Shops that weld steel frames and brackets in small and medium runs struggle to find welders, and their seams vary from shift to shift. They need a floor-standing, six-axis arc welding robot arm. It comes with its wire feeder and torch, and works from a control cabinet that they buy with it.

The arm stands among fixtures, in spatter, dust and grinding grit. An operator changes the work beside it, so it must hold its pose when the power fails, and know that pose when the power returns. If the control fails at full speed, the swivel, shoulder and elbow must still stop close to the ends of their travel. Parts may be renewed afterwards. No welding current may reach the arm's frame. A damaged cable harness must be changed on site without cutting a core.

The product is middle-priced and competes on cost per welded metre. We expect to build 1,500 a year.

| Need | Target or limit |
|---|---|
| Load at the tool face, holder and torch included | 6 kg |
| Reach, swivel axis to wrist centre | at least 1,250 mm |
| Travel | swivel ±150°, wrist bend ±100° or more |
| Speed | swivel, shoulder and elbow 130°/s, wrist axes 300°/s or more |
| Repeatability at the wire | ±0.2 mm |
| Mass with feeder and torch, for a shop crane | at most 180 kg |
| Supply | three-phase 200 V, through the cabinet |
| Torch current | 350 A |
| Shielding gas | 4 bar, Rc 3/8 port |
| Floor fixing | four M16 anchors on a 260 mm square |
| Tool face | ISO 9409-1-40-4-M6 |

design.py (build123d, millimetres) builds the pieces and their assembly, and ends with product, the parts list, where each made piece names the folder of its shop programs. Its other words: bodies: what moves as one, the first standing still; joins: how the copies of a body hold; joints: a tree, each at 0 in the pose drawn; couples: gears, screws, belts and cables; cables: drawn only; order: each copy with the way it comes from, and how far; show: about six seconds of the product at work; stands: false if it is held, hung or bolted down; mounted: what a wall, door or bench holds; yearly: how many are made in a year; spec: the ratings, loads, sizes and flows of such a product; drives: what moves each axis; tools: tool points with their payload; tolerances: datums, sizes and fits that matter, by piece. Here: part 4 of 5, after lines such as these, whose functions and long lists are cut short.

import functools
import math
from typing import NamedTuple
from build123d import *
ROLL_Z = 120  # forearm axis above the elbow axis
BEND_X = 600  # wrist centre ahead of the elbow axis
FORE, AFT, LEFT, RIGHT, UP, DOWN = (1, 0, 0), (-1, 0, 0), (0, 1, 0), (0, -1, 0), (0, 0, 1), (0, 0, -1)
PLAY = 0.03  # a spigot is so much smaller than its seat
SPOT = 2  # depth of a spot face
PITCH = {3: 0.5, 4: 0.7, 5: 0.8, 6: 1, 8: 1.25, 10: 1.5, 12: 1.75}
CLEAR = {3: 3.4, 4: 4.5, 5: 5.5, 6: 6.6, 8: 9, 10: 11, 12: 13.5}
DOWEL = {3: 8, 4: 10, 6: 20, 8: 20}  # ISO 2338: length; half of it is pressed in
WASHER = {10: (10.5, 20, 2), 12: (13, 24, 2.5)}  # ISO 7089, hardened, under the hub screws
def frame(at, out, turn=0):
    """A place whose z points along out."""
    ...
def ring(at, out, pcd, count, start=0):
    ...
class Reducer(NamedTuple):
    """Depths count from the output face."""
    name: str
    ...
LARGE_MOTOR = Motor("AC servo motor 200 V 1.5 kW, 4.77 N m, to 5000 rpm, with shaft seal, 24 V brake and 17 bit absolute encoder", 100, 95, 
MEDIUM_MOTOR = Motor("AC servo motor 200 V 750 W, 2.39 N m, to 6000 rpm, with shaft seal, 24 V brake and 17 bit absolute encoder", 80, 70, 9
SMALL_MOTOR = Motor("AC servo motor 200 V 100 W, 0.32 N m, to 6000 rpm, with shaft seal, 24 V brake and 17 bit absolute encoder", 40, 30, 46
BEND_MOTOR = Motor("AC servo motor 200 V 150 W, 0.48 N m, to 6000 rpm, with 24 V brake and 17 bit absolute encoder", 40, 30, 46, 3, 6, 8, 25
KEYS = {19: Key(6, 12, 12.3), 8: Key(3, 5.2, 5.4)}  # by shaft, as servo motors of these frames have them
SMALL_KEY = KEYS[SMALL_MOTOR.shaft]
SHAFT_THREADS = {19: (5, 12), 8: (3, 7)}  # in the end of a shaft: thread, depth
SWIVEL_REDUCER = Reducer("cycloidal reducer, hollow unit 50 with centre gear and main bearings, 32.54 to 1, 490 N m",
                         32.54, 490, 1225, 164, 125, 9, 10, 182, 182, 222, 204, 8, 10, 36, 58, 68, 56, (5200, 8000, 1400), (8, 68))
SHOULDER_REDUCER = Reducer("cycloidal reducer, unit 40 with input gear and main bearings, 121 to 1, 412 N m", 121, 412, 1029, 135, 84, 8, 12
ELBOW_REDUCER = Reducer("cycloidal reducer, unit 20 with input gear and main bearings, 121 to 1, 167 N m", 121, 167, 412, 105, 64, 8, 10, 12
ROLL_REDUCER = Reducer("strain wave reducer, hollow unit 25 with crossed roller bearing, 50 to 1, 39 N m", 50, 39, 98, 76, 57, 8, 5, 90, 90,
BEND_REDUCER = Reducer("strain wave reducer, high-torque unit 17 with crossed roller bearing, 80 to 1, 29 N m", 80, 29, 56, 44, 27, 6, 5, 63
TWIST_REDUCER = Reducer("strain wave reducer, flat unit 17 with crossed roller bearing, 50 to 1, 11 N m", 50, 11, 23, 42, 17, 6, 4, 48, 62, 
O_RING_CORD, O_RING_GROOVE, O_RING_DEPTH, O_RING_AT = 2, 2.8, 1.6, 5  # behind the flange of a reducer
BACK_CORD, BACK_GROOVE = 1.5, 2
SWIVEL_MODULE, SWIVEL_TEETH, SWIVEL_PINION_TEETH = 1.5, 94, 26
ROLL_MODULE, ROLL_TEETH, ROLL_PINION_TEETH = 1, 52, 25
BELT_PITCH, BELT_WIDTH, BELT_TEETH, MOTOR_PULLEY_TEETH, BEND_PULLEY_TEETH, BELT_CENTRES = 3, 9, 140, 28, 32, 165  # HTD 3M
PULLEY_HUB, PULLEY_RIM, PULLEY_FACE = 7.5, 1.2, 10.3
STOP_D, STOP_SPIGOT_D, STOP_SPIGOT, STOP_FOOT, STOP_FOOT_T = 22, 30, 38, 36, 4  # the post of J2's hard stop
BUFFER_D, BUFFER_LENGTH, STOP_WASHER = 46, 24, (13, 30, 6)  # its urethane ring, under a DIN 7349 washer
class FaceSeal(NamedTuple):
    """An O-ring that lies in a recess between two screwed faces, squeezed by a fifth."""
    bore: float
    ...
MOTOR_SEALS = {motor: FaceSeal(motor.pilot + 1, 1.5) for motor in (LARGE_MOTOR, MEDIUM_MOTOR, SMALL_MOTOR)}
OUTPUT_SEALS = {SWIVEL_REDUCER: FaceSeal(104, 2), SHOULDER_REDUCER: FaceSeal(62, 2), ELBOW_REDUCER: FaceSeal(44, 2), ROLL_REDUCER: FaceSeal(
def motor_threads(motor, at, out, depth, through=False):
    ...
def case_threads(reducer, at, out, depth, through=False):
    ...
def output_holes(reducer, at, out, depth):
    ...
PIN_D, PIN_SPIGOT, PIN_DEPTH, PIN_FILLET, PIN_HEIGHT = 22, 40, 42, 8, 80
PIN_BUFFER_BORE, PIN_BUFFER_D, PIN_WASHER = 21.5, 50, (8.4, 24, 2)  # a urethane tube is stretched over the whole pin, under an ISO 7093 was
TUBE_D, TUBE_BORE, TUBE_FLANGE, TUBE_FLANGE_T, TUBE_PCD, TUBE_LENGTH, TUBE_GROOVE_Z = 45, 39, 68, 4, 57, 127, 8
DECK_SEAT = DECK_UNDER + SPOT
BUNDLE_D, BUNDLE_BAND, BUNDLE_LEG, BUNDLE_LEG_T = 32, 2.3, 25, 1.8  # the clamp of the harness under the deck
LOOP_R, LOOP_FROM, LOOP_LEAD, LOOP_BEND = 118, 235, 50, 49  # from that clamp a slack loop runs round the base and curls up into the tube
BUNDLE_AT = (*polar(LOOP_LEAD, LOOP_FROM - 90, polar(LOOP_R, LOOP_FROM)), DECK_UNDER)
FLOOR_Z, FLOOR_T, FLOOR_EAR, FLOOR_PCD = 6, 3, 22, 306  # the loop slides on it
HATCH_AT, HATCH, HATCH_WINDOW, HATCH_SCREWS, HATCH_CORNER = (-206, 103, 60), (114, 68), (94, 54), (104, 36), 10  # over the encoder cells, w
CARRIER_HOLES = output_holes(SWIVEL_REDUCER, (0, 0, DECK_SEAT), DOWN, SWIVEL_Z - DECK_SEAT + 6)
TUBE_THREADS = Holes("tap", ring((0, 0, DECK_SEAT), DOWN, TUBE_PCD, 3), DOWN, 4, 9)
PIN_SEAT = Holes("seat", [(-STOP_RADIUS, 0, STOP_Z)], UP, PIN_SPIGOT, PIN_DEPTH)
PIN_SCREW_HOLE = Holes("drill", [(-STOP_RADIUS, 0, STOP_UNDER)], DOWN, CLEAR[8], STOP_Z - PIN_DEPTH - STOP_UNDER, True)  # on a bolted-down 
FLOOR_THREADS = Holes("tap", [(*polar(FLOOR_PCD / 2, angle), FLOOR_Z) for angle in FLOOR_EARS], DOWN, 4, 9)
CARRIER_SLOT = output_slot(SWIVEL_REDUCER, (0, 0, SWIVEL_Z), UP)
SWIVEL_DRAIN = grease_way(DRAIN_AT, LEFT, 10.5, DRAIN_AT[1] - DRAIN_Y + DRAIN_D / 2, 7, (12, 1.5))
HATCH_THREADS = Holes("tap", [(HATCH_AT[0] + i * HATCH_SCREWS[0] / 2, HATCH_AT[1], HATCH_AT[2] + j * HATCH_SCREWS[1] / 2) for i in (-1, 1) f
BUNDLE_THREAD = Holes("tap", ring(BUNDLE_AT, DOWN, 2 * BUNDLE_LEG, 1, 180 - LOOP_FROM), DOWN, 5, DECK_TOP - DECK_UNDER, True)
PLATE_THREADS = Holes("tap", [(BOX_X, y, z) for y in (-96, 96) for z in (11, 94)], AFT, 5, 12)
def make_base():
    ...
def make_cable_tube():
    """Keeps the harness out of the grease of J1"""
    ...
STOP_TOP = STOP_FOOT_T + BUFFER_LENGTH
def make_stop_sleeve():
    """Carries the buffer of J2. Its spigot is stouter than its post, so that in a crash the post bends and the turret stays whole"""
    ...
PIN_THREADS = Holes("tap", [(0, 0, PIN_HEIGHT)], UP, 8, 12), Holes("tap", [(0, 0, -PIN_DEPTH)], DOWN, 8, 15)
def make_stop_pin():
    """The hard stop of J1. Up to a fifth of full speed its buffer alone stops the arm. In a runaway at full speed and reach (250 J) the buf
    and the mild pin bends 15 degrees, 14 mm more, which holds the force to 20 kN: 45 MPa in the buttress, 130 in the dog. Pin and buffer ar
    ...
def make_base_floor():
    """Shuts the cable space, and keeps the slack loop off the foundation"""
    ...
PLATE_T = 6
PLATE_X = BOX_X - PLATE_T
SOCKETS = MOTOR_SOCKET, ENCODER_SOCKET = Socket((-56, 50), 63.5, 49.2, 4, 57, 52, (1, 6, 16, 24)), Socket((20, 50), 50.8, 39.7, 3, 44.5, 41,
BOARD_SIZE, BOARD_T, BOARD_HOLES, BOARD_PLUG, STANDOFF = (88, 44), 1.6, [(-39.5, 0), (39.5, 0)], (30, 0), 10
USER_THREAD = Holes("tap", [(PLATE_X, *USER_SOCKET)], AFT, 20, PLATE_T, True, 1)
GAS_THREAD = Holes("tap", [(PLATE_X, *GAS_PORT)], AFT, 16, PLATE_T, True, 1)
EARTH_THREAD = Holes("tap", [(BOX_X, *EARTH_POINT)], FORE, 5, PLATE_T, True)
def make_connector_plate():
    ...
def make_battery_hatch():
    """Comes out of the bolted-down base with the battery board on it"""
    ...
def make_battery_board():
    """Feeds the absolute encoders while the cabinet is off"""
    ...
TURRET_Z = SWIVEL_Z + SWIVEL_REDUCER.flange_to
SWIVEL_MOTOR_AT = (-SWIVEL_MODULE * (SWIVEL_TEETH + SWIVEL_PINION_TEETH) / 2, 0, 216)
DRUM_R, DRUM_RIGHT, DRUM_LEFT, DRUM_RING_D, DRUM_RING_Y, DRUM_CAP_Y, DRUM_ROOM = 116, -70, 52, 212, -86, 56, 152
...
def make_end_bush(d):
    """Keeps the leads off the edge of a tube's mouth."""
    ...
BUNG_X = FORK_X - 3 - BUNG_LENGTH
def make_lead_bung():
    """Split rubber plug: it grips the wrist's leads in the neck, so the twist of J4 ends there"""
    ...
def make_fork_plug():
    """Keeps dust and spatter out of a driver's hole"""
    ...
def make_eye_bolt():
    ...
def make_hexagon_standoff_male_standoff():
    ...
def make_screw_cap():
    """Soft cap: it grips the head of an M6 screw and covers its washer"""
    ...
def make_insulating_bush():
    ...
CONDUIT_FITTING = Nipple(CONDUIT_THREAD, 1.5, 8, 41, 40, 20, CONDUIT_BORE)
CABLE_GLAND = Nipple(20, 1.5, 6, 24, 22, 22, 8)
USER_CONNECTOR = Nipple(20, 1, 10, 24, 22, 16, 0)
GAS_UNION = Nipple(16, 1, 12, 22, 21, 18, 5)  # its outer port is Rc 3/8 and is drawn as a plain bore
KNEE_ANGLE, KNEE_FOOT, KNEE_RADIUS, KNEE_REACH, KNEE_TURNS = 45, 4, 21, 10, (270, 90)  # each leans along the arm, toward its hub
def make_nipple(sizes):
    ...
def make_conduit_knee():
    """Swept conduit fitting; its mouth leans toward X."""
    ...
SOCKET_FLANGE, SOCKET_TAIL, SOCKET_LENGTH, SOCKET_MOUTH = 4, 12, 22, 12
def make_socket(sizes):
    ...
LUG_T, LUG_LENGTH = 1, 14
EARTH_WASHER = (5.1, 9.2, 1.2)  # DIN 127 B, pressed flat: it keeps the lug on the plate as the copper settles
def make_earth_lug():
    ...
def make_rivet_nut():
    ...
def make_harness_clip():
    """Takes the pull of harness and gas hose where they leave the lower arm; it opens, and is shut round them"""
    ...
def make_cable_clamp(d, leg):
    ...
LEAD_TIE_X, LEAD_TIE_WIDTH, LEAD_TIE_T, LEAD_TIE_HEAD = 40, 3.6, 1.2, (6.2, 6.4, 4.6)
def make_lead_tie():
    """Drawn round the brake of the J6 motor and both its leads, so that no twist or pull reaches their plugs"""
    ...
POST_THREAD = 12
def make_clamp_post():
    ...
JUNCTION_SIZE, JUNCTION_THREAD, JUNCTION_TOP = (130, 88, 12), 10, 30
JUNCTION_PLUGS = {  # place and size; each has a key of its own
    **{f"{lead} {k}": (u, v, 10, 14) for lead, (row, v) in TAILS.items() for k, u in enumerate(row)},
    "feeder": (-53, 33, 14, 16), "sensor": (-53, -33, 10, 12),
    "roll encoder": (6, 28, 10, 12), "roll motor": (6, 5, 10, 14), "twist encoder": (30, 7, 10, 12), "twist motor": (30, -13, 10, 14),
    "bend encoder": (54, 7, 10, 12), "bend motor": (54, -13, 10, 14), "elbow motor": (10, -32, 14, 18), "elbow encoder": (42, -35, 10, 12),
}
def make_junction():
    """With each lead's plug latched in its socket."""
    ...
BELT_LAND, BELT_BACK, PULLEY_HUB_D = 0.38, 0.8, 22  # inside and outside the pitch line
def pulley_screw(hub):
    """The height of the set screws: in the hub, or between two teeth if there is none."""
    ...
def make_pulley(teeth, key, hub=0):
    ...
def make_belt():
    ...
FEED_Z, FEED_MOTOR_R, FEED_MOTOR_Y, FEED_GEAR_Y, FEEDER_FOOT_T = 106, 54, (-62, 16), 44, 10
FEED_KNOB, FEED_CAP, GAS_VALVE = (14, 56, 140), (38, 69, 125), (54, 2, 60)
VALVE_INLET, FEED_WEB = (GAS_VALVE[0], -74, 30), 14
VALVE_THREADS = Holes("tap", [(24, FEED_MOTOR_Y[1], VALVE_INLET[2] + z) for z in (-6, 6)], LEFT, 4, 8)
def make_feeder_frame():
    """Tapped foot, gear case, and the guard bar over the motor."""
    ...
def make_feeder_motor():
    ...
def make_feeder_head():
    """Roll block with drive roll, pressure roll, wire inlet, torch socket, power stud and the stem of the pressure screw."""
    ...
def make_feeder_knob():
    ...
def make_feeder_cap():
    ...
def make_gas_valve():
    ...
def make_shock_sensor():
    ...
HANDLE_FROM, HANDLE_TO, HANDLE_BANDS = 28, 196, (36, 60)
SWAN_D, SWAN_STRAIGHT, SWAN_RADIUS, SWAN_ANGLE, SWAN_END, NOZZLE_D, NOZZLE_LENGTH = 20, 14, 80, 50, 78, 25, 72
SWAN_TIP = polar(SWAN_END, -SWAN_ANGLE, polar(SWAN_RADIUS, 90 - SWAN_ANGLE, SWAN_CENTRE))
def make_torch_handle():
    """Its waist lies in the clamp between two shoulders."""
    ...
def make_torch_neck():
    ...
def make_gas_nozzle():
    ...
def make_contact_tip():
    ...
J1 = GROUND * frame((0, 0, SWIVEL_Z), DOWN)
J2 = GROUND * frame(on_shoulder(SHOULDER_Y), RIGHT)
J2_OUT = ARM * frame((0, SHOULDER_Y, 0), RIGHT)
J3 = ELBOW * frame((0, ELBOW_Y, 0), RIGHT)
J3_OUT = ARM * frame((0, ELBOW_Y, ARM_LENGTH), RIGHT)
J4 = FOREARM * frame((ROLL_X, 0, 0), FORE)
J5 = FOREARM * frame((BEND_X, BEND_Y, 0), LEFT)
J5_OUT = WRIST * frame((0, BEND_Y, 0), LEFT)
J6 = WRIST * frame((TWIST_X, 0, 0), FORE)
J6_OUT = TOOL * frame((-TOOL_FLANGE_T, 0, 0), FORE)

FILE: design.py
M1 = GROUND * frame(SWIVEL_MOTOR_AT, DOWN, -90)
M2 = GROUND * frame(on_shoulder(SHOULDER_MOTOR_Y), RIGHT, 180)
M3 = ELBOW * frame((0, ELBOW_MOTOR_Y, 0), RIGHT)
M4 = ELBOW * frame(ROLL_MOTOR_AT, FORE, 180)
M5 = FOREARM * frame((BEND_MOTOR_X, BELT_CHEEK_Y, 0), RIGHT, 90)
M6 = WRIST * frame((WRIST_FRONT + NOSE_MOTOR, 0, 0), FORE)
SHAFT_END = Pos(0, 0, MEDIUM_MOTOR.shaft_length)
SWIVEL_PINION_PLACE = M1 * frame((0, 0, SWIVEL_PINION.length + 5), DOWN)
ROLL_ROTOR = M4 * Rot(0, 0, -90)
ROLL_PINION_PLACE = ROLL_ROTOR * frame((0, 0, SMALL_MOTOR.shaft_length + 3), DOWN)
ROLL_GEAR_PLACE = J4 * Pos(0, 0, -ROLL_INPUT_END - ROLL_GEAR_WEB)
TUBE_PLACE = GROUND * Pos(0, 0, DECK_SEAT)
INPUT_PLACE = FOREARM * frame((BEND_X, BEND_Y - BEND_REDUCER.flange_to, 0), RIGHT)
MOTOR_PLATE_PLACE = FOREARM * frame((BEND_MOTOR_X, BELT_CHEEK_Y, 0), RIGHT)
BEND_PULLEY_PLACE = INPUT_PLACE * Pos(0, 0, PULLEY_Z)
MOTOR_PULLEY_PLACE = INPUT_PLACE * Pos(-BELT_CENTRES, 0, PULLEY_Z - PULLEY_HUB) * Rot(0, 0, 90)
TRUNNION_PLACE = FOREARM * frame((BEND_X, TRUNNION_Y, 0), RIGHT)
WRIST_BEARING_PLACE = WRIST * frame((0, WRIST_HALF, 0), RIGHT)
NOSE_PLACE = WRIST * frame((WRIST_FRONT, 0, 0), FORE)
BOARD_PLACE = GROUND * frame(HATCH_AT, RIGHT) * Pos(0, 0, STANDOFF)
JUNCTION_PLACE = ELBOW * frame((JUNCTION_AT[0], ELBOW_HALF - ELBOW_WALL, JUNCTION_AT[1]), RIGHT)
POST_PLACE = ELBOW * frame(ROLL_CLAMP_HOLE.lifted(-ELBOW_WALL)[0], RIGHT, -90)
ROLL_CLAMP_PLACE = POST_PLACE * Pos(-ROLL_CLAMP_LEG, 0, ROLL_CLAMP_POST)
TURRET_CLAMP_PLACE = GROUND * frame(TURRET_CLAMP_AT, UP, TURRET_CLAMP_TURN)
GUIDE_PLACE = J4 * frame((0, 0, ROLL_FLANGE_T + 3), DOWN)
PIN_PLACE, SLEEVE_PLACE = (GROUND * seat.places()[0] for seat in (PIN_SEAT, SHOULDER_STOP[1]))
ELBOW_STOP_PLACE = ARM * ELBOW_STOP[1].places()[0]
KNEES = [ARM * frame(mouth, RIGHT, turn) for mouth, turn in zip(HARNESS_PORTS.mouths, KNEE_TURNS)]
CLIPS = [ARM * frame(mouth, RIGHT, turn) for mouth, turn in zip(CLIP_THREADS.mouths, (0, 180))]
BUNDLE_PLACE = GROUND * frame(BUNDLE_AT, DOWN, 180 - LOOP_FROM)
LEAD_CLAMP_PLACE = FOREARM * frame((LEAD_CLAMP_X, LEAD_CLAMP_Y, 0), LEFT, 90)
EARTH_PLACE = GROUND * frame(EARTH_THREAD.mouths[0], FORE, -90)
FITTINGS = [link * frame(port, RIGHT) * Pos(0, 0, -SPOT) for link, port in ((GROUND, TURRET_PORT), (ELBOW, ELBOW_PORT))]
GLANDS = [ELBOW * place for place in GLAND_THREADS.places()]
BUSH_PLACES = [FEEDER * frame((u, v, -INSULATOR_T - BRACKET_T), DOWN) for u, v in FEEDER_FEET]
TORCH = TOOL * Pos(0, 0, TORCH_Z)
NOZZLE = TORCH * Pos(SWAN_TIP[0], 0, SWAN_TIP[1]) * Rot(0, SWAN_ANGLE, 0)


def seated(link, holes, lift=0):
    return [link * place for place in holes.places(lift)]


def on_case(place, reducer):
    return seated(place, case_threads(reducer, (0, 0, -reducer.flange_from), UP, 0))


def on_motor(place, motor):
    return seated(place, motor_threads(motor, (0, 0, -motor.flange), DOWN, 0))


def on_shaft(place, tip, z):
    return [place * frame((tip + 5, 0, z), FORE)]


def on_pulley(place, shaft, key, hub):
    """The key drives; one screw bears on it, and one on the shaft at a right angle takes up the play."""
    return on_shaft(place, key.top, pulley_screw(hub)) + on_shaft(place * Rot(0, 0, -90), shaft / 2, pulley_screw(hub))


CAP, BUTTON, GRUB = "ISO4762", "ISO7380", "ISO4026"
SCREWS = {  # body, standard, thread, length, places; headed screws are class 10.9, and all take medium thread locker except at the earth lug
    "Carrier screw": ("base", CAP, 10, 30, seated(GROUND, CARRIER_HOLES)),
    "Tube screw": ("base", CAP, 4, 10, seated(GROUND, TUBE_THREADS, TUBE_FLANGE_T)),
    "Bundle screw": ("base", CAP, 5, 10, seated(GROUND, BUNDLE_THREAD, BUNDLE_LEG_T)),
    "Base stop screw": ("base", BUTTON, 8, 12, seated(PIN_PLACE, PIN_THREADS[0], PIN_WASHER[2])),
    "Stop pin screw": ("base", CAP, 8, 20, seated(GROUND, PIN_SCREW_HOLE)),
    "Floor screw": ("base", BUTTON, 4, 10, seated(GROUND, FLOOR_THREADS, FLOOR_T)),
    "Plate screw": ("base", CAP, 5, 16, seated(GROUND, PLATE_THREADS, PLATE_T)),
    "Socket screw": ("base", CAP, 4, 10, seated(GROUND, MOTOR_SOCKET.threads, SOCKET_FLANGE)),
    "Encoder socket screw": ("base", CAP, 3, 10, seated(GROUND, ENCODER_SOCKET.threads, SOCKET_FLANGE)),
    "Hatch screw": ("base", CAP, 4, 12, seated(GROUND, HATCH_THREADS, PLATE_T)),
    "Earth screw": ("base", CAP, 5, 8, seated(GROUND, EARTH_THREAD, LUG_T + EARTH_WASHER[2])),
    "Board screw": ("base", CAP, 3, 6, [BOARD_PLACE * Pos(u, v, BOARD_T) for u, v in BOARD_HOLES]),
    "Swivel case screw": ("turret", CAP, 10, 40, on_case(J1, SWIVEL_REDUCER)),
    "Turret clamp screw": ("turret", CAP, 5, 10, seated(GROUND, TURRET_CLAMP_THREAD, BUNDLE_LEG_T)),
    "Shoulder stop screw": ("turret", CAP, 12, 90, [SLEEVE_PLACE * Pos(0, 0, STOP_TOP + STOP_WASHER[2])]),
    "Swivel motor screw": ("turret", CAP, 5, 16, on_motor(M1, MEDIUM_MOTOR)),
    "Hood screw": ("turret", CAP, 5, 16, seated(GROUND, HOOD_THREADS, HEAD_SEAT_T)),
    "Shoulder case screw": ("turret", CAP, 8, 35, on_case(J2, SHOULDER_REDUCER)),
    "Shoulder motor screw": ("turret", CAP, 8, 20, on_motor(M2, LARGE_MOTOR)),
    "Shoulder shaft screw": ("shoulder rotor", CAP, 5, 20, [M2 * SHAFT_END * Pos(0, 0, INPUT_GEAR_WEB)]),
    "Shoulder cap screw": ("turret", CAP, 5, 16, seated(GROUND, SHOULDER_CAP_THREADS, HEAD_SEAT_T)),
    "Shoulder hub screw": ("lower arm", CAP, 12, 80, seated(ARM, SHOULDER_HUB_HOLES, WASHER[12][2])),  # 50 kN: 160 MPa under the washer, 2500 N m by friction
    "Elbow hub screw": ("lower arm", CAP, 10, 65, seated(ARM, ELBOW_HUB_HOLES, WASHER[10][2])),  # 35 kN: 160 MPa, 1300 N m
    "Elbow stop screw": ("lower arm", CAP, 12, 50, [ELBOW_STOP_PLACE * Pos(0, 0, ELBOW_SLEEVE_FLOOR)]),
    "Clip screw": ("lower arm", CAP, 6, 12, seated(ARM, CLIP_THREADS, CLIP_FOOT)),
    "Harness cover screw": ("lower arm", BUTTON, 4, 16, seated(ARM, HARNESS_THREADS, HARNESS_T)),
    "Elbow case screw": ("elbow", CAP, 6, 30, on_case(J3, ELBOW_REDUCER)),
    "Elbow motor screw": ("elbow", CAP, 5, 16, on_motor(M3, MEDIUM_MOTOR)),
    "Elbow shaft screw": ("elbow rotor", CAP, 5, 20, [M3 * SHAFT_END * Pos(0, 0, INPUT_GEAR_WEB)]),
    "Elbow cap screw": ("elbow", CAP, 4, 16, seated(ELBOW, ELBOW_CAP_THREADS, CAP_FLANGE_T)),
    "Roll case screw": ("elbow", CAP, 4, 20, on_case(J4, ROLL_REDUCER)),
    "Roll motor screw": ("elbow", CAP, 3, 12, on_motor(M4, SMALL_MOTOR)),
    "Roll gear screw": ("roll input", CAP, 3, 12, seated(ROLL_GEAR_PLACE, ROLL_GEAR_HOLES)),
    "Elbow cover screw": ("elbow", BUTTON, 4, 12, seated(ELBOW, REAR_THREADS, COVER_T)),

    "Junction screw": ("elbow", CAP, 5, 16, seated(ELBOW, JUNCTION_HOLES)),
    "Post screw": ("elbow", CAP, 5, 16, seated(ELBOW, ROLL_CLAMP_HOLE)),
    "Roll clamp screw": ("elbow", CAP, 5, 10, [POST_PLACE * Pos(0, 0, ROLL_CLAMP_POST + BUNDLE_LEG_T)]),
    "Rail screw": ("elbow", CAP, 6, 10, seated(ELBOW, RAIL_THREADS, RAIL_WALL)),
    "Long bracket screw": ("elbow", CAP, 6, 50, seated(ELBOW, RAIL_SIDE_HOLES[0], RIVET_NUT_HEAD_T + SPACER + BRACKET_T)),
    "Short bracket screw": ("elbow", CAP, 6, 20, seated(ELBOW, RAIL_SIDE_HOLES[1], RIVET_NUT_HEAD_T + BRACKET_T)),
    "Feeder screw": ("elbow", CAP, 6, 25, [place * Pos(0, 0, BUSH_FLANGE_T + BUSH_WASHER[2]) for place in BUSH_PLACES]),
    "Valve screw": ("elbow", CAP, 4, 20, seated(FEEDER, VALVE_THREADS, FEED_WEB)),
    "Roll output screw": ("forearm", CAP, 5, 20, seated(J4, ROLL_OUTPUT_HOLES)),
    "Neck screw": ("forearm", CAP, 5, 20, seated(J4, NECK_THREADS, NECK_FLANGE_T)),
    "Fork screw": ("forearm", CAP, 6, 25, seated(FOREARM, FORK_THREADS, FORK_SCREW_HOLES.depth)),
    "Bend case screw": ("forearm", CAP, 4, 20, seated(INPUT_PLACE, INPUT_CAP_HOLES)),
    "Bend motor screw": ("forearm", CAP, 3, 10, on_motor(M5, BEND_MOTOR)),
    "Bend shaft screw": ("bend input", CAP, 3, 8, [J5 * Pos(0, 0, WAVE_WEB - BEND_SHAFT_END)]),
    "Motor plate screw": ("forearm", CAP, 4, 12, seated(FOREARM, MOTOR_PLATE_THREADS, MOTOR_PLATE_T)),
    "Trunnion screw": ("forearm", CAP, 4, 12, seated(TRUNNION_PLACE, TRUNNION_HOLES)),
    "Lead clamp screw": ("forearm", CAP, 5, 8, seated(FOREARM, LEAD_CLAMP_THREAD, BUNDLE_LEG_T)),
    "Belt cover screw": ("forearm", CAP, 4, 12, seated(FOREARM, BELT_COVER_THREADS, COVER_SEAT)),
    "Cable cover screw": ("forearm", CAP, 4, 12, seated(FOREARM, CABLE_COVER_THREADS, COVER_SEAT)),
    "Bend output screw": ("wrist", CAP, 5, 12, seated(J5_OUT, output_holes(BEND_REDUCER, (0, 0, BEND_OUTPUT_HOLES.depth), UP, 0))),
    "Twist case screw": ("wrist", CAP, 3, 20, on_case(J6, TWIST_REDUCER)),
    "Twist motor screw": ("wrist", CAP, 3, 12, on_motor(M6, SMALL_MOTOR)),
    "Twist shaft screw": ("twist rotor", CAP, 3, 8, [J6 * Pos(0, 0, WAVE_WEB - TWIST_SHAFT_END)]),
    "Nose screw": ("wrist", CAP, 4, 16, seated(NOSE_PLACE, NOSE_HOLES)),
    "Wrist cover screw": ("wrist", BUTTON, 3, 12, seated(WRIST, WRIST_COVER_THREADS, WRIST_COVER_T)),
    "Flange screw": ("tool", CAP, 4, 16, seated(J6_OUT, TWIST_OUTPUT_HOLES)),
    "Holder screw": ("tool", CAP, 6, 25, seated(TOOL, HOLDER_SCREW_HOLES)),
    "Sensor screw": ("tool", CAP, 6, 25, [TOOL * frame(mouth, AFT) for mouth in SENSOR_HOLES.lifted(-PAD_T)]),
    "Clamp screw": ("tool", CAP, 6, 50, seated(TOOL, CLAMP_SCREW_HOLES)),
    "Clamp cap screw": ("tool", CAP, 5, 35, seated(TOOL, CLAMP_CAP_HOLES)),
    "Swivel pinion screw": ("swivel rotor", GRUB, 5, 5, on_shaft(SWIVEL_PINION_PLACE, KEYS[SWIVEL_PINION.bore].top, SWIVEL_PINION.thread.mouths[0][2])),
    "Roll pinion screw": ("roll rotor", GRUB, 4, 5, on_shaft(ROLL_PINION_PLACE, SMALL_KEY.top, ROLL_PINION.thread.mouths[0][2])),
    "Motor pulley screw": ("bend rotor", GRUB, 4, 5, on_pulley(MOTOR_PULLEY_PLACE, BEND_MOTOR.shaft, SMALL_KEY, PULLEY_HUB)),
    "Bend pulley screw": ("bend input", GRUB, 4, 5, on_pulley(BEND_PULLEY_PLACE, INPUT_SHAFT_D, INPUT_KEY, 0)),
}
PLUG = {8: (1, 8, 2.5), 10: (1, 8, 4), 12: (1.5, 10, 6.9)}  # DIN 906: pitch, length, grams
PLUGS = {  # body, thread, places
    "Swivel grease plug": ("turret", 10, seated(GROUND, SWIVEL_GREASE, -1)),
    "Swivel drain plug": ("base", 12, seated(GROUND, SWIVEL_DRAIN[1])),
    "Shoulder grease plug": ("turret", 10, seated(GROUND, SHOULDER_GREASE[1])),
    "Hub grease plug": ("lower arm", 10, seated(ARM, HUB_GREASE)),
    "Elbow grease plug": ("elbow", 10, seated(ELBOW, ELBOW_GREASE[1])),
    "Roll grease plug": ("elbow", 10, seated(ELBOW, ROLL_GREASE)),
    "Bend grease plug": ("wrist", CENTRE_PLUG, [J5_OUT]),
    "Twist grease plug": ("tool", CENTRE_PLUG, [J6_OUT]),
}
WASHERS = {  # body, sizes, the screws that they lie under
    "Shoulder hub washer": ("lower arm", WASHER[12], SCREWS["Shoulder hub screw"][-1]),
    "Elbow hub washer": ("lower arm", WASHER[10], SCREWS["Elbow hub screw"][-1]),
    "Base stop washer": ("base", PIN_WASHER, SCREWS["Base stop screw"][-1]),
    "Shoulder stop washer": ("turret", STOP_WASHER, SCREWS["Shoulder stop screw"][-1]),
    "Feeder washer": ("elbow", BUSH_WASHER, SCREWS["Feeder screw"][-1]),
    "Earth washer": ("base", EARTH_WASHER, SCREWS["Earth screw"][-1]),
}
DOWELS = {  # body, the piece that it is pressed into, the link's place, the link's hole or slot; they clock every seam from the base to the torch
    "Carrier dowel": ("base", "Swivel reducer output", GROUND, CARRIER_SLOT),
    "Shoulder hub dowel": ("lower arm", "Shoulder reducer output", ARM, HUB_SLOTS[0]),
    "Elbow hub dowel": ("lower arm", "Elbow reducer output", ARM, HUB_SLOTS[1]),
    "Roll dowel": ("forearm", "Roll flange", J4, ROLL_DOWEL),
    "Neck dowel": ("forearm", "Roll flange", J4, NECK_DOWEL),
    "Fork dowel": ("forearm", "Fork", FOREARM, FORK_DOWEL),
    "Bend dowel": ("wrist", "Wrist body", WRIST, BEND_DOWEL),
    "Twist dowel": ("tool", "Tool flange", J6_OUT, TWIST_DOWEL),
    "Dowel": ("tool", "Tool flange", J6_OUT, TOOL_PINS),
    "Sensor dowel": ("tool", "Torch bracket", TOOL, SENSOR_DOWELS[0]),
    "Clamp dowel": ("tool", "Torch clamp", TOOL, SENSOR_DOWELS[1]),
    "Torch dowel": ("tool", "Torch clamp", TOOL, TORCH_DOWEL),
}
FACE_SEALS = {  # body, seal, the face of the motor or reducer that presses it
    "Swivel motor O-ring": ("turret", MOTOR_SEALS[MEDIUM_MOTOR], M1),
    "Shoulder motor O-ring": ("turret", MOTOR_SEALS[LARGE_MOTOR], M2),
    "Elbow motor O-ring": ("elbow", MOTOR_SEALS[MEDIUM_MOTOR], M3),
    "Carrier O-ring": ("base", OUTPUT_SEALS[SWIVEL_REDUCER], J1),
    "Shoulder hub O-ring": ("lower arm", OUTPUT_SEALS[SHOULDER_REDUCER], J2_OUT),
    "Elbow hub O-ring": ("lower arm", OUTPUT_SEALS[ELBOW_REDUCER], J3_OUT),
    "Roll motor O-ring": ("elbow", MOTOR_SEALS[SMALL_MOTOR], M4),
    "Roll flange O-ring": ("forearm", OUTPUT_SEALS[ROLL_REDUCER], J4),
    "Bend O-ring": ("forearm", FaceSeal(BEND_REDUCER.back_seal, BACK_CORD), J5 * Pos(0, 0, -BEND_REDUCER.flange_to)),
    "Twist O-ring": ("wrist", FaceSeal(TWIST_REDUCER.back_seal, BACK_CORD), J6 * Pos(0, 0, -TWIST_REDUCER.flange_to)),
    "Twist motor O-ring": ("wrist", MOTOR_SEALS[SMALL_MOTOR], M6),
}


def screws(name):
    _, standard, d, length, places = SCREWS[name]
    return [place * make_screw(standard, d, length) for place in places]


def plugs(name):
    _, d, places = PLUGS[name]
    return [place * make_screw("DIN906", d, PLUG[d][1]) for place in places]


def washers(name):
    _, sizes, places = WASHERS[name]
    return [place * Pos(0, 0, -sizes[2]) * make_sleeve(*sizes) for place in places]


def dowel(name):
    *_, place, hole = DOWELS[name]
    return place * hole.places(1 - hole.depth)[0] * make_dowel(hole.d)


def case_ring(place, reducer):
    return place * Pos(0, 0, -reducer.flange_to - O_RING_AT) * make_o_ring(reducer.back - 2 * O_RING_DEPTH)


def face_ring(name):
    _, seal, place = FACE_SEALS[name]
    return place * Pos(0, 0, seal.depth / 2) * make_o_ring(*seal)


if __name__ == "__main__":
    assembly = Compound(children=[
        GROUND * make_base(),  # Base-1
        TUBE_PLACE * make_cable_tube(),  # Cable tube-1
        TUBE_PLACE * Pos(0, 0, TUBE_GROOVE_Z) * make_o_ring(TUBE_D - 2 * O_RING_DEPTH),  # Tube O-ring-1
        face_ring("Carrier O-ring"),  # Carrier O-ring-1
        face_ring("Swivel motor O-ring"),  # Swivel motor O-ring-1
        face_ring("Shoulder motor O-ring"),  # Shoulder motor O-ring-1
        face_ring("Shoulder hub O-ring"),  # Shoulder hub O-ring-1
        face_ring("Elbow motor O-ring"),  # Elbow motor O-ring-1
        face_ring("Elbow hub O-ring"),  # Elbow hub O-ring-1
        face_ring("Roll motor O-ring"),  # Roll motor O-ring-1
        face_ring("Roll flange O-ring"),  # Roll flange O-ring-1
        face_ring("Bend O-ring"),  # Bend O-ring-1
        face_ring("Twist O-ring"),  # Twist O-ring-1
        face_ring("Twist motor O-ring"),  # Twist motor O-ring-1
        BUNDLE_PLACE * make_cable_clamp(BUNDLE_D, BUNDLE_LEG),  # Bundle clamp-1
        TUBE_PLACE * Pos(0, 0, TUBE_LENGTH) * make_end_bush(TUBE_BORE),  # Tube bush-1
        TURRET_CLAMP_PLACE * make_cable_clamp(TURRET_CLAMP_D, TURRET_CLAMP_LEG),  # Turret clamp-1
        POST_PLACE * make_clamp_post(),  # Clamp post-1
        ROLL_CLAMP_PLACE * make_cable_clamp(ROLL_CLAMP_D, ROLL_CLAMP_LEG),  # Roll clamp-1
        GUIDE_PLACE * Pos(0, 0, GUIDE_LENGTH) * make_end_bush(GUIDE_BORE),  # Guide bush-1
        FOREARM * frame((BUNG_X, 0, 0), FORE) * make_lead_bung(),  # Lead bung-1
        *[place * make_fork_plug() for place in seated(FOREARM, FORK_ACCESS)],  # Fork plug
        LEAD_CLAMP_PLACE * make_cable_clamp(LEAD_CLAMP_D, LEAD_CLAMP_LEG),  # Lead clamp-1
        GROUND * make_connector_plate(),  # Connector plate-1
        GROUND * frame((PLATE_X, *MOTOR_SOCKET.at), AFT) * make_socket(MOTOR_SOCKET),  # Harness socket-1
        GROUND * frame((PLATE_X, *ENCODER_SOCKET.at), AFT) * make_socket(ENCODER_SOCKET),  # Encoder socket-1
        GROUND * USER_THREAD.places()[0] * make_nipple(USER_CONNECTOR),  # User socket-1
        GROUND * GAS_THREAD.places()[0] * make_nipple(GAS_UNION),  # Gas union-1
        *[BOARD_PLACE * Pos(u, v, -STANDOFF) * make_hexagon_standoff_male_standoff() for u, v in BOARD_HOLES],  # Standoff
        EARTH_PLACE * make_earth_lug(),  # Earth lug-1
        BOARD_PLACE * make_battery_board(),  # Battery board-1
        GROUND * make_battery_hatch(),  # Battery hatch-1
        GROUND * make_base_floor(),  # Base floor-1
        PIN_PLACE * make_stop_pin(),  # Stop pin-1
        PIN_PLACE * make_sleeve(PIN_BUFFER_BORE, PIN_BUFFER_D, PIN_HEIGHT),  # Pin buffer-1
        SLEEVE_PLACE * make_stop_sleeve(),  # Stop sleeve-1
        SLEEVE_PLACE * Pos(0, 0, STOP_FOOT_T) * make_sleeve(STOP_D, BUFFER_D, BUFFER_LENGTH),  # Stop buffer-1
        J1 * make_reducer_case(SWIVEL_REDUCER),  # Swivel reducer case-1
        J1 * make_reducer_output(SWIVEL_REDUCER),  # Swivel reducer output-1
        J1 * make_centre_gear(),  # Swivel reducer input-1
        case_ring(J1, SWIVEL_REDUCER),  # Swivel O-ring-1
        GROUND * make_turret(),  # Turret-1
        GROUND * frame((0, 0, SWIVEL_MOTOR_AT[2] - 1), DOWN) * make_shaft_seal(TUBE_D - PLAY, SEAL_D, SEAL_WIDTH),  # Tube seal-1
        SWIVEL_PINION_PLACE * make_swivel_pinion(),  # Swivel pinion-1
        *[place * make_motor_stator(MEDIUM_MOTOR) for place in (M1, M3)],  # Medium motor stator
        *[place * make_motor_rotor(MEDIUM_MOTOR) for place in (M1, M3)],  # Medium motor rotor
        *[place * make_motor_brake(MEDIUM_MOTOR) for place in (M1, M3)],  # Medium motor brake
        *[place * make_motor_encoder(MEDIUM_MOTOR) for place in (M1, M3)],  # Medium motor encoder
        M2 * make_motor_stator(LARGE_MOTOR),  # Large motor stator-1
        M2 * make_motor_rotor(LARGE_MOTOR),  # Large motor rotor-1
        M2 * make_motor_brake(LARGE_MOTOR),  # Large motor brake-1
        M2 * make_motor_encoder(LARGE_MOTOR),  # Large motor encoder-1
        *[place * make_motor_stator(SMALL_MOTOR) for place in (M4, M6)],  # Small motor stator
        *[place * make_motor_rotor(SMALL_MOTOR) for place in (ROLL_ROTOR, M6)],  # Small motor rotor
        *[place * make_motor_brake(SMALL_MOTOR) for place in (M4, M6)],  # Small motor brake
        *[place * make_motor_encoder(SMALL_MOTOR) for place in (M4, M6)],  # Small motor encoder
        M5 * make_motor_stator(BEND_MOTOR),  # Bend motor stator-1
        M5 * make_motor_rotor(BEND_MOTOR),  # Bend motor rotor-1
        M5 * make_motor_brake(BEND_MOTOR),  # Bend motor brake-1
        M5 * make_motor_encoder(BEND_MOTOR),  # Bend motor encoder-1
        GROUND * make_motor_hood(),  # Motor hood-1
        GROUND * frame(on_shoulder(DRUM_CAP_Y), LEFT) * make_shoulder_cap(),  # Shoulder cap-1
        *[place * make_eye_bolt() for place in seated(GROUND, EYE_THREADS)],  # Eye bolt
        J2 * make_reducer_case(SHOULDER_REDUCER),  # Shoulder reducer case-1
        J2_OUT * make_reducer_output(SHOULDER_REDUCER),  # Shoulder reducer output-1
        M2 * SHAFT_END * make_input_gear(SHOULDER_REDUCER),  # Shoulder reducer input-1
        case_ring(J2, SHOULDER_REDUCER),  # Shoulder O-ring-1
        ARM * make_lower_arm(),  # Lower arm-1
        ELBOW_STOP_PLACE * make_elbow_stop_sleeve(),  # Elbow stop sleeve-1
        ELBOW_STOP_PLACE * make_sleeve(ELBOW_BUFFER_BORE, ELBOW_BUFFER_D, ELBOW_BUFFER_LENGTH),  # Elbow stop buffer-1
        *[place * make_harness_clip() for place in CLIPS],  # Harness clip
        ARM * make_harness_cover(),  # Harness cover-1
        *[place * make_conduit_knee() for place in KNEES],  # Conduit knee
        *[place * make_nipple(CONDUIT_FITTING) for place in FITTINGS],  # Conduit fitting
        J3 * make_reducer_case(ELBOW_REDUCER),  # Elbow reducer case-1
        J3_OUT * make_reducer_output(ELBOW_REDUCER),  # Elbow reducer output-1
        M3 * SHAFT_END * make_input_gear(ELBOW_REDUCER),  # Elbow reducer input-1
        case_ring(J3, ELBOW_REDUCER),  # Elbow O-ring-1
        ELBOW * make_elbow_housing(),  # Elbow housing-1
        ELBOW * frame((0, ELBOW_CAP_Y, 0), LEFT) * make_elbow_cap(),  # Elbow cap-1
        ELBOW * make_elbow_cover(),  # Elbow cover-1
        JUNCTION_PLACE * make_junction(),  # Junction block-1
        *[place * make_nipple(CABLE_GLAND) for place in GLANDS],  # Cable gland
        ROLL_PINION_PLACE * make_roll_pinion(),  # Roll pinion-1
        ROLL_GEAR_PLACE * make_roll_gear(),  # Roll gear-1
        J4 * make_reducer_case(ROLL_REDUCER),  # Roll reducer case-1
        J4 * make_reducer_output(ROLL_REDUCER),  # Roll reducer output-1
        J4 * make_hollow_input(),  # Roll reducer input-1
        case_ring(J4, ROLL_REDUCER),  # Roll O-ring-1

        ELBOW * frame((ROLL_MOTOR_X + ROLL_WEB - ROLL_SEAL[2], 0, ROLL_Z), FORE) * make_shaft_seal(*ROLL_SEAL),  # Roll seal-1
        J4 * make_roll_flange(),  # Roll flange-1
        GUIDE_PLACE * make_cable_guide(),  # Cable guide-1
        FOREARM * make_forearm_neck(),  # Forearm neck-1
        FOREARM * make_fork(),  # Fork-1
        FOREARM * make_belt_cover(),  # Belt cover-1
        FOREARM * make_cable_cover(),  # Cable cover-1
        MOTOR_PLATE_PLACE * make_motor_plate(),  # Motor plate-1
        MOTOR_PULLEY_PLACE * make_pulley(MOTOR_PULLEY_TEETH, SMALL_KEY, PULLEY_HUB),  # Motor pulley-1
        BEND_PULLEY_PLACE * make_pulley(BEND_PULLEY_TEETH, INPUT_KEY),  # Bend pulley-1
        BEND_PULLEY_PLACE * Pos(0, 0, PULLEY_RIM + PULLEY_FACE / 2) * make_belt(),  # Timing belt-1
        INPUT_PLACE * make_input_cap(),  # Input cap-1
        INPUT_PLACE * make_input_shaft(),  # Input shaft-1
        INPUT_PLACE * frame(INPUT_KEY_AT, FORE, 90) * make_parallel_key(),  # Parallel key-1
        INPUT_PLACE * frame((0, 0, INPUT_SEATS[1] - 0.5), DOWN) * make_shaft_seal(INPUT_SHAFT_D, *INPUT_SEAL[1:]),  # Input seal-1
        *[INPUT_PLACE * Pos(0, 0, z) * make_inner_ring(INPUT_BEARING) for z in INPUT_SEATS],  # Input bearing inner ring
        *[INPUT_PLACE * Pos(0, 0, z) * make_outer_ring(INPUT_BEARING) for z in INPUT_SEATS],  # Input bearing outer ring
        J5 * make_reducer_case(BEND_REDUCER),  # Bend reducer case-1
        J5_OUT * make_reducer_output(BEND_REDUCER),  # Bend reducer output-1
        J5 * make_wave_generator(BEND_REDUCER, BEND_SHAFT_END),  # Bend reducer input-1
        TRUNNION_PLACE * make_trunnion(),  # Trunnion-1
        WRIST_BEARING_PLACE * make_inner_ring(WRIST_BEARING),  # Wrist bearing inner ring-1
        WRIST_BEARING_PLACE * make_outer_ring(WRIST_BEARING),  # Wrist bearing outer ring-1
        WRIST * make_wrist_body(),  # Wrist body-1
        WRIST * make_wrist_cover(),  # Wrist cover-1
        WRIST * Pos(LEAD_TIE_X, 0, 0) * make_lead_tie(),  # Lead tie-1
        NOSE_PLACE * make_wrist_nose(),  # Wrist nose-1
        J6 * make_reducer_case(TWIST_REDUCER),  # Twist reducer case-1
        J6_OUT * make_reducer_output(TWIST_REDUCER),  # Twist reducer output-1
        J6 * make_wave_generator(TWIST_REDUCER, TWIST_SHAFT_END, SMALL_KEY),  # Twist reducer input-1
        J6_OUT * make_tool_flange(),  # Tool flange-1
        TOOL * make_torch_bracket(),  # Torch bracket-1
        TOOL * frame((SENSOR_X, 0, SENSOR_Z), FORE) * make_shock_sensor(),  # Shock sensor-1
        TOOL * make_torch_clamp(),  # Torch clamp-1
        TOOL * make_clamp_cap(),  # Clamp cap-1
        TORCH * make_torch_handle(),  # Torch handle-1
        *[TORCH * frame((x, 0, 0), FORE) * make_sleeve(TORCH_D + 6, TORCH_D + 9, 8) for x in HANDLE_BANDS],  # Torch band
        TORCH * make_torch_neck(),  # Torch neck-1
        NOZZLE * make_gas_nozzle(),  # Gas nozzle-1
        NOZZLE * make_contact_tip(),  # Contact tip-1
        ELBOW * make_feeder_rail(),  # Feeder rail-1
        *[place * make_rivet_nut() for holes in RAIL_SIDE_HOLES for place in seated(ELBOW, holes)],  # Rivet nut
        *[place * make_sleeve(CLEAR[6], 14, SPACER) for place in seated(ELBOW, RAIL_SIDE_HOLES[0], RIVET_NUT_HEAD_T)],  # Spacer
        ELBOW * BRACKET_PLACE * make_feeder_bracket(),  # Feeder bracket-1
        FEEDER * Pos(0, 0, -INSULATOR_T) * make_feeder_insulator(),  # Feeder insulator-1
        FEEDER * make_feeder_frame(),  # Feeder frame-1
        *[place * make_insulating_bush() for place in BUSH_PLACES],  # Insulating bush
        *[place * Pos(0, 0, BUSH_FLANGE_T) * make_screw_cap() for place in BUSH_PLACES],  # Insulating cap
        FEEDER * frame((0, FEED_MOTOR_Y[1], FEED_Z), RIGHT) * make_feeder_motor(),  # Feeder motor-1
        FEEDER * make_feeder_head(),  # Feeder head-1
        FEEDER * Pos(FEED_KNOB) * Pos(0, 0, 62) * make_feeder_knob(),  # Feeder knob-1
        FEEDER * frame(FEED_CAP, FORE) * make_feeder_cap(),  # Feeder cap-1
        FEEDER * make_gas_valve(),  # Gas valve-1
        *screws("Carrier screw"),  # Carrier screw
        *screws("Tube screw"),  # Tube screw
        *screws("Bundle screw"),  # Bundle screw
        *screws("Base stop screw"),  # Base stop screw
        *screws("Stop pin screw"),  # Stop pin screw
        *screws("Floor screw"),  # Floor screw
        *screws("Plate screw"),  # Plate screw
        *screws("Socket screw"),  # Socket screw
        *screws("Encoder socket screw"),  # Encoder socket screw
        *screws("Hatch screw"),  # Hatch screw
        *screws("Earth screw"),  # Earth screw
        *screws("Board screw"),  # Board screw
        *screws("Swivel case screw"),  # Swivel case screw
        *screws("Turret clamp screw"),  # Turret clamp screw
        *screws("Shoulder stop screw"),  # Shoulder stop screw
        *screws("Swivel motor screw"),  # Swivel motor screw
        *screws("Hood screw"),  # Hood screw
        *screws("Shoulder case screw"),  # Shoulder case screw
        *screws("Shoulder motor screw"),  # Shoulder motor screw
        *screws("Shoulder shaft screw"),  # Shoulder shaft screw
        *screws("Shoulder cap screw"),  # Shoulder cap screw
        *screws("Shoulder hub screw"),  # Shoulder hub screw
        *screws("Elbow hub screw"),  # Elbow hub screw
        *screws("Elbow stop screw"),  # Elbow stop screw
        *screws("Clip screw"),  # Clip screw
        *screws("Harness cover screw"),  # Harness cover screw
        *screws("Elbow case screw"),  # Elbow case screw
        *screws("Elbow motor screw"),  # Elbow motor screw
        *screws("Elbow shaft screw"),  # Elbow shaft screw
        *screws("Elbow cap screw"),  # Elbow cap screw
        *screws("Roll case screw"),  # Roll case screw
        *screws("Roll motor screw"),  # Roll motor screw
        *screws("Roll gear screw"),  # Roll gear screw
        *screws("Elbow cover screw"),  # Elbow cover screw
        *screws("Junction screw"),  # Junction screw
        *screws("Post screw"),  # Post screw
        *screws("Roll clamp screw"),  # Roll clamp screw
        *screws("Rail screw"),  # Rail screw
        *screws("Long bracket screw"),  # Long bracket screw
        *screws("Short bracket screw"),  # Short bracket screw
        *screws("Feeder screw"),  # Feeder screw
        *screws("Valve screw"),  # Valve screw
        *screws("Roll output screw"),  # Roll output screw
        *screws("Neck screw"),  # Neck screw
        *screws("Fork screw"),  # Fork screw
        *screws("Bend case screw"),  # Bend case screw
        *screws("Bend motor screw"),  # Bend motor screw
        *screws("Bend shaft screw"),  # Bend shaft screw
        *screws("Motor plate screw"),  # Motor plate screw
        *screws("Trunnion screw"),  # Trunnion screw
        *screws("Lead clamp screw"),  # Lead clamp screw
        *screws("Belt cover screw"),  # Belt cover screw
        *screws("Cable cover screw"),  # Cable cover screw
        *screws("Bend output screw"),  # Bend output screw
        *screws("Twist case screw"),  # Twist case screw
        *screws("Twist motor screw"),  # Twist motor screw
        *screws("Twist shaft screw"),  # Twist shaft screw
        *screws("Nose screw"),  # Nose screw
        *screws("Wrist cover screw"),  # Wrist cover screw
        *screws("Flange screw"),  # Flange screw
        *screws("Holder screw"),  # Holder screw
        *screws("Sensor screw"),  # Sensor screw
        *screws("Clamp screw"),  # Clamp screw
        *screws("Clamp cap screw"),  # Clamp cap screw
        *screws("Swivel pinion screw"),  # Swivel pinion screw
        *screws("Roll pinion screw"),  # Roll pinion screw
        *screws("Motor pulley screw"),  # Motor pulley screw
        *screws("Bend pulley screw"),  # Bend pulley screw
        *plugs("Swivel grease plug"),  # Swivel grease plug
        *plugs("Shoulder grease plug"),  # Shoulder grease plug
        *plugs("Hub grease plug"),  # Hub grease plug
        *plugs("Elbow grease plug"),  # Elbow grease plug
        *plugs("Swivel drain plug"),  # Swivel drain plug
        *plugs("Roll grease plug"),  # Roll grease plug
        *plugs("Bend grease plug"),  # Bend grease plug
        *plugs("Twist grease plug"),  # Twist grease plug
        *washers("Shoulder hub washer"),  # Shoulder hub washer
        *washers("Elbow hub washer"),  # Elbow hub washer
        *washers("Base stop washer"),  # Base stop washer
        *washers("Shoulder stop washer"),  # Shoulder stop washer
        *washers("Feeder washer"),  # Feeder washer
        *washers("Earth washer"),  # Earth washer
        dowel("Carrier dowel"),  # Carrier dowel-1
        dowel("Shoulder hub dowel"),  # Shoulder hub dowel-1
        dowel("Elbow hub dowel"),  # Elbow hub dowel-1
        dowel("Roll dowel"),  # Roll dowel-1
        dowel("Neck dowel"),  # Neck dowel-1
        dowel("Fork dowel"),  # Fork dowel-1
        dowel("Bend dowel"),  # Bend dowel-1
        dowel("Twist dowel"),  # Twist dowel-1
        dowel("Dowel"),  # Dowel-1
        dowel("Sensor dowel"),  # Sensor dowel-1
        dowel("Clamp dowel"),  # Clamp dowel-1
        dowel("Torch dowel"),  # Torch dowel-1
    ])


# ---------------------------------------------------------------- parts list
WHITE, CHARCOAL = "#e4e2da paint", "#33383f paint"
# The foundry delivers A356 solution treated and aged to T6.
A356, AL6061, IRON, C45, GEAR_STEEL, SHEET = "aluminium A356", "aluminium 6061-T6", "cast iron", "steel C45", "case-hardening steel 16MnCr5", "mild steel S235"
MADE = {
    "Base": (IRON, CHARCOAL), "Cable tube": (C45, "bright steel"), "Connector plate": (SHEET, CHARCOAL), "Battery board": ("FR4", "green"),
    "Turret": (IRON, CHARCOAL), "Swivel pinion": (GEAR_STEEL, "bright steel"), "Motor hood": (A356, CHARCOAL), "Shoulder cap": (A356, CHARCOAL),
    "Lower arm": (A356, WHITE), "Harness cover": ("aluminium 5052-H32", WHITE),
    "Elbow housing": (A356, WHITE), "Elbow cap": (A356, WHITE), "Elbow cover": ("aluminium 5052-H32", WHITE),
    "Roll pinion": (GEAR_STEEL, "bright steel"), "Roll gear": (GEAR_STEEL, "bright steel"), "Roll flange": (AL6061, WHITE), "Cable guide": (C45, "bright steel"),
    "Forearm neck": (A356, WHITE), "Fork": (A356, WHITE), "Belt cover": (A356, WHITE), "Cable cover": (A356, WHITE), "Motor plate": (SHEET, "zinc steel"),
    "Input cap": (AL6061, "aluminium"), "Input shaft": ("alloy steel 42CrMo4", "bright steel"), "Trunnion": (C45, "bright steel"),
    "Wrist body": (A356, WHITE), "Wrist cover": (AL6061, WHITE), "Wrist nose": (AL6061, WHITE), "Tool flange": (C45, "bright steel"),
    "Torch bracket": (A356, "aluminium"), "Torch clamp": (AL6061, "aluminium"), "Clamp cap": (AL6061, "aluminium"),
    "Feeder rail": (AL6061, WHITE), "Feeder bracket": (SHEET, WHITE), "Feeder insulator": ("acetal (POM)", "white plastic"),
    "Stop sleeve": ("alloy steel 42CrMo4", "blackened steel"), "Battery hatch": (SHEET, CHARCOAL),
    "Stop pin": ("structural steel S355", "blackened steel"), "Base floor": ("acetal (POM)", "black plastic"),
    "Elbow stop sleeve": (C45, "blackened steel"),
}
MOTORS = {"Large": LARGE_MOTOR, "Medium": MEDIUM_MOTOR, "Small": SMALL_MOTOR, "Bend": BEND_MOTOR}
WIRE_FEEDER = "MAG feeder unit, rolls 0.8 to 1.6 mm, 24 V 65 W gear motor with encoder"
WELDING_TORCH = "robot MAG torch 350 A, air cooled, with insulated handle"


class Drive(NamedTuple):
    reducer: Reducer
    size: str
    copy: int
    first_stage: float
    speed: float
    on: str
    moves: str
    carries: str  # the body that carries motor and reducer case
    place: Location
    motor_place: Location


DRIVES = {
    "swivel": Drive(SWIVEL_REDUCER, "Medium", 1, SWIVEL_TEETH / SWIVEL_PINION_TEETH, 170, "base", "turret", "turret", GROUND * Pos(0, 0, TURRET_Z - 30), M1),
    "shoulder": Drive(SHOULDER_REDUCER, "Large", 1, 1, 150, "turret", "lower arm", "turret", J2 * Rot(180, 0, 0), M2),
    "elbow": Drive(ELBOW_REDUCER, "Medium", 2, 1, 170, "lower arm", "elbow", "elbow", J3 * Rot(180, 0, 0), M3),
    "roll": Drive(ROLL_REDUCER, "Small", 1, ROLL_TEETH / ROLL_PINION_TEETH, 340, "elbow", "forearm", "elbow", J4, M4),
    "bend": Drive(BEND_REDUCER, "Bend", 1, BEND_PULLEY_TEETH / MOTOR_PULLEY_TEETH, 380, "forearm", "wrist", "forearm", J5, M5),
    "twist": Drive(TWIST_REDUCER, "Small", 2, 1, 600, "wrist", "tool", "wrist", J6, M6),
}


def thread(d, start, end, male=False, pitch=None):
    return {"male": male, "d": d, "pitch": pitch or PITCH[d], "from": list(start), "to": list(end)}


def stud(d, length, pitch=None):
    return [thread(d, (0, 0, 0), (0, 0, -length), True, pitch)]


def tapped(mouths, d, rise, pitch=None):
    return [thread(d, (x, y, z), (x, y, z + rise), pitch=pitch) for x, y, z in mouths]


def bought(name, material, finish, grams, threads=None):
    return {"bought": name, "material": material, "finish": finish, "grams": grams, **({"threads": threads} if threads else {})}


def nipple(name, finish, grams, sizes):
    return bought(name, "brass", finish, grams, stud(sizes.thread, sizes.reach, sizes.pitch))


def drive_pieces():
    pieces = {}
    for size, motor in MOTORS.items():
        d, depth = SHAFT_THREADS[motor.shaft]
        end = tapped([(0, 0, motor.shaft_length)], d, -depth)
        for part, finish, grams in zip(("stator", "rotor", "brake", "encoder"), ("aluminium", "bright steel", "grey steel", "black plastic"), motor.grams):
            pieces[f"{size} motor {part}"] = bought(motor.name, "steel", finish, grams, end if part == "rotor" else None)
    for joint, (reducer, *_) in DRIVES.items():
        threads = {"output": tapped(ring((0, 0, 0), UP, reducer.output_pcd, reducer.output_count), reducer.output_screw, -2 * reducer.output_screw)}
        if reducer is ROLL_REDUCER:
            threads["input"] = tapped(ROLL_GEAR_HOLES.lifted(ROLL_INPUT_END), 3, 5)
        if reducer in (BEND_REDUCER, TWIST_REDUCER):
            pitch, length, _ = PLUG[CENTRE_PLUG]
            threads["output"] += tapped([(0, 0, 0)], CENTRE_PLUG, -length - 0.5, pitch)
        for part, finish, grams in zip(("case", "output", "input"), ("blackened steel", "bright steel", "bright steel"), reducer.grams):
            pieces[f"{joint.title()} reducer {part}"] = bought(reducer.name, "alloy steel", finish, grams, threads.get(part))
        if not reducer.back_seal:
            pieces[f"{joint.title()} O-ring"] = {"bought": f"ORING {reducer.back - 2 * O_RING_DEPTH:g}x{O_RING_CORD}", "material": "rubber NBR"}
    return pieces


def pulley_threads(key, hub, radius):
    z = pulley_screw(hub)
    return [thread(4, (key.way, 0, z), (radius, 0, z)), thread(4, (0, -SMALL_MOTOR.shaft / 2, z), (0, -radius, z))]


PIECES = {
    **{name: {"folder": name.lower().replace(" ", "_"), "material": material, "finish": finish} for name, (material, finish) in MADE.items()},
    **drive_pieces(),
    **{name: {"bought": f"{standard} M{d}x{length}", "finish": WHITE if "hub" in name else "zinc steel"} for name, (_, standard, d, length, _) in SCREWS.items()},
    **{name: bought(f"taper screw plug DIN906 M{d}x{PLUG[d][0]}, steel, hexagon socket {d // 2}", "steel", WHITE if "Hub" in name else "zinc steel", PLUG[d][2], stud(d, PLUG[d][1], PLUG[d][0]))
       for name, (_, d, _) in PLUGS.items()},
    **{name: {"bought": f"ISO2338 {hole.d}x{DOWEL[hole.d]}"} for name, (*_, hole) in DOWELS.items()},
    "Shoulder hub washer": {"bought": "ISO7089 M12", "finish": WHITE}, "Elbow hub washer": {"bought": "ISO7089 M10", "finish": WHITE},
    "Shoulder stop washer": bought("heavy washer DIN7349 M12, 13 x 30 x 6, zinc steel", "steel", "zinc steel", 27),
    "Base stop washer": bought("large or penny washer ISO7093 M8, 24 x 2, zinc steel", "steel", "zinc steel", 6.2),
    "Feeder washer": bought("large or penny washer ISO7093 M6, 18 x 1.6, zinc steel", "steel", "zinc steel", 2.8),
    "Stop buffer": bought(f"buffer ring {STOP_D} x {BUFFER_D} x {BUFFER_LENGTH}, urethane rubber 60 Shore D", "rubber", "black rubber", 37),
    "Elbow stop buffer": bought(f"buffer ring {ELBOW_BUFFER_BORE} x {ELBOW_BUFFER_D} x {ELBOW_BUFFER_LENGTH}, urethane rubber 60 Shore D", "rubber", "black rubber", 56),
    "Pin buffer": bought(f"buffer tube {PIN_BUFFER_BORE} x {PIN_BUFFER_D} x {PIN_HEIGHT}, urethane rubber 90 Shore A", "rubber", "black rubber", 150),
    **{f"Input bearing {part} ring": bought("sealed deep groove ball bearing 608-2RS, 8 x 22 x 7", "bearing steel 100Cr6", "bright steel", grams) for part, grams in (("inner", 4), ("outer", 8))},
    **{f"Wrist bearing {part} ring": bought("sealed deep groove ball bearing 6806-2RS, 30 x 42 x 7", "bearing steel 100Cr6", "bright steel", 13) for part in ("inner", "outer")},
    **{name: {"bought": f"ORING {seal.bore:g}x{seal.cord:g}", "material": "rubber NBR"} for name, (_, seal, _) in FACE_SEALS.items()},
    "Insulating cap": bought("push-on insulating cap for an M6 socket head and its washer, silicone", "silicone", "black rubber", 1.6),
    "Fork plug": bought(f"push-in blanking plug for a hole of {FORK_ACCESS.d}, NBR", "rubber", "white rubber", 1),
    "Insulating bush": bought(f"insulating flanged sleeve for an M6 screw, {BUSH_BORE} x {BUSH_D} x {BUSH_LENGTH}, flange {BUSH_FLANGE} x {BUSH_FLANGE_T}, epoxy glass", "FR4", "#b9b27a plastic", 5.3),
    "Lead clamp": bought("screw-down cable clamp for an 8 mm bundle, rubber-lined steel, long leg for M5", "steel", "zinc steel", 5),
    **{name: bought(f"screw-down cable clamp for a {d} mm bundle, rubber-lined steel, long leg for M5", "steel", "zinc steel", grams)
       for name, d, grams in (("Bundle clamp", BUNDLE_D, 14), ("Turret clamp", TURRET_CLAMP_D, 14), ("Roll clamp", ROLL_CLAMP_D, 6))},
    **{name: bought(f"push-in edge bush for a tube of {d} mm bore, nylon", "PA6", "black plastic", grams) for name, d, grams in (("Tube bush", TUBE_BORE, 2.6), ("Guide bush", GUIDE_BORE, 1.4))},
    "Lead tie": bought(f"cable tie {LEAD_TIE_WIDTH} x 200, nylon, heat stabilised, 180 N", "PA6", "black plastic", 0.9),
    "Lead bung": bought(f"split cable grommet for a {FORK_WAY} mm hole and a {ROLL_CLAMP_D} mm bundle", "rubber", "black rubber", 15),
    "Tube O-ring": {"bought": f"ORING {TUBE_D - 2 * O_RING_DEPTH:g}x{O_RING_CORD}", "material": "rubber NBR"},
    **{name: bought("rotary shaft seal {} x {} x {}, type A, nbr".format(*sizes), "rubber", "black rubber", grams)
       for name, sizes, grams in (("Tube seal", (TUBE_D, SEAL_D, SEAL_WIDTH), 24), ("Roll seal", ROLL_SEAL, 7), ("Input seal", INPUT_SEAL, 2.2))},
    "Harness socket": bought("round box receptacle MIL-DTL-5015, shell 36, keyed, 47 poles, 500 V, 7 of 23 A and 40 of 13 A", "aluminium", "grey paint", 170),
    "Encoder socket": bought("round box receptacle MIL-DTL-5015, shell 28, keyed, 37 poles, 500 V 13 A", "aluminium", "grey paint", 105),
    "User socket": nipple("round panel connector M20 x 1, 12 poles, 60 V 5 A", "chrome", 30, USER_CONNECTOR),
    "Gas union": nipple("bulkhead union Rc 3/8 to 6 mm hose, M16 x 1", "brass", 55, GAS_UNION),
    "Conduit fitting": nipple("straight swivel fitting M32 x 1.5 for flexible metal conduit", "chrome", 110, CONDUIT_FITTING),
    "Conduit knee": nipple(f"{KNEE_ANGLE} degree swivel fitting M32 x 1.5 for flexible metal conduit", "chrome", 170, CONDUIT_FITTING),
    "Cable gland": nipple("brass cable gland M20 x 1.5", "chrome", 40, CABLE_GLAND),
    "Standoff": bought("male-female hexagon standoff M3 x 10 + 6, 5.5 across flats, brass", "brass", "brass", 2.23, [thread(3, (0, 0, -0.75), (0, 0, -6), True)] + tapped([(0, 0, STANDOFF)], 3, -6)),
    "Earth lug": bought("crimp ring lug for an M5 earth screw, 2.5 mm2", "copper", "zinc steel", 2),
    "Earth washer": bought("spring lock washer M5, DIN 127 B, {} x {} x {}".format(*EARTH_WASHER), "spring steel", "zinc steel", 0.4),
    "Harness clip": bought(f"hinged screw-down cable clamp for a {CLIP_EYE} mm bundle", "PA6", "black plastic", 2),
    "Eye bolt": bought("eye bolt DIN580 M10, 230 kg, steel C15E, zinc-plated", "forged steel C15E", "zinc steel", 93, stud(10, 17)),
    "Junction block": bought(f"harness junction block with {len(JUNCTION_PLUGS)} keyed plugs, 64 poles, 250 V 16 A", "PA6", "black plastic", 220, tapped(ring((0, 0, 0), UP, JUNCTION_SCREWS, 2), 5, JUNCTION_THREAD)),
    "Clamp post": bought(f"female-female hexagon standoff M5 x {ROLL_CLAMP_POST}, 8 across flats, steel", "steel", "zinc steel", 20,
                         tapped([(0, 0, 0)], 5, POST_THREAD) + tapped([(0, 0, ROLL_CLAMP_POST)], 5, -POST_THREAD)),
    "Rivet nut": bought("blind rivet nut M6, flat head, sheet 0.5-3, steel", "steel", "zinc steel", 4.3, tapped([(0, 0, -RIVET_NUT_LENGTH)], 6, RIVET_NUT_THREAD)),
    "Spacer": bought(f"spacer sleeve 6.6 x 14 x {SPACER:g}", "aluminium", "aluminium", 11),
    "Motor pulley": bought(f"timing pulley HTD 3M, {MOTOR_PULLEY_TEETH} teeth, 9 mm belt, bore 8, keyway, steel", C45, "blackened steel", 64, pulley_threads(SMALL_KEY, PULLEY_HUB, PULLEY_HUB_D / 2)),
    "Bend pulley": bought(f"timing pulley HTD 3M, {BEND_PULLEY_TEETH} teeth, 9 mm belt, bore 8, keyway, steel, without hub", C45, "blackened steel", 62, pulley_threads(INPUT_KEY, 0, 13)),
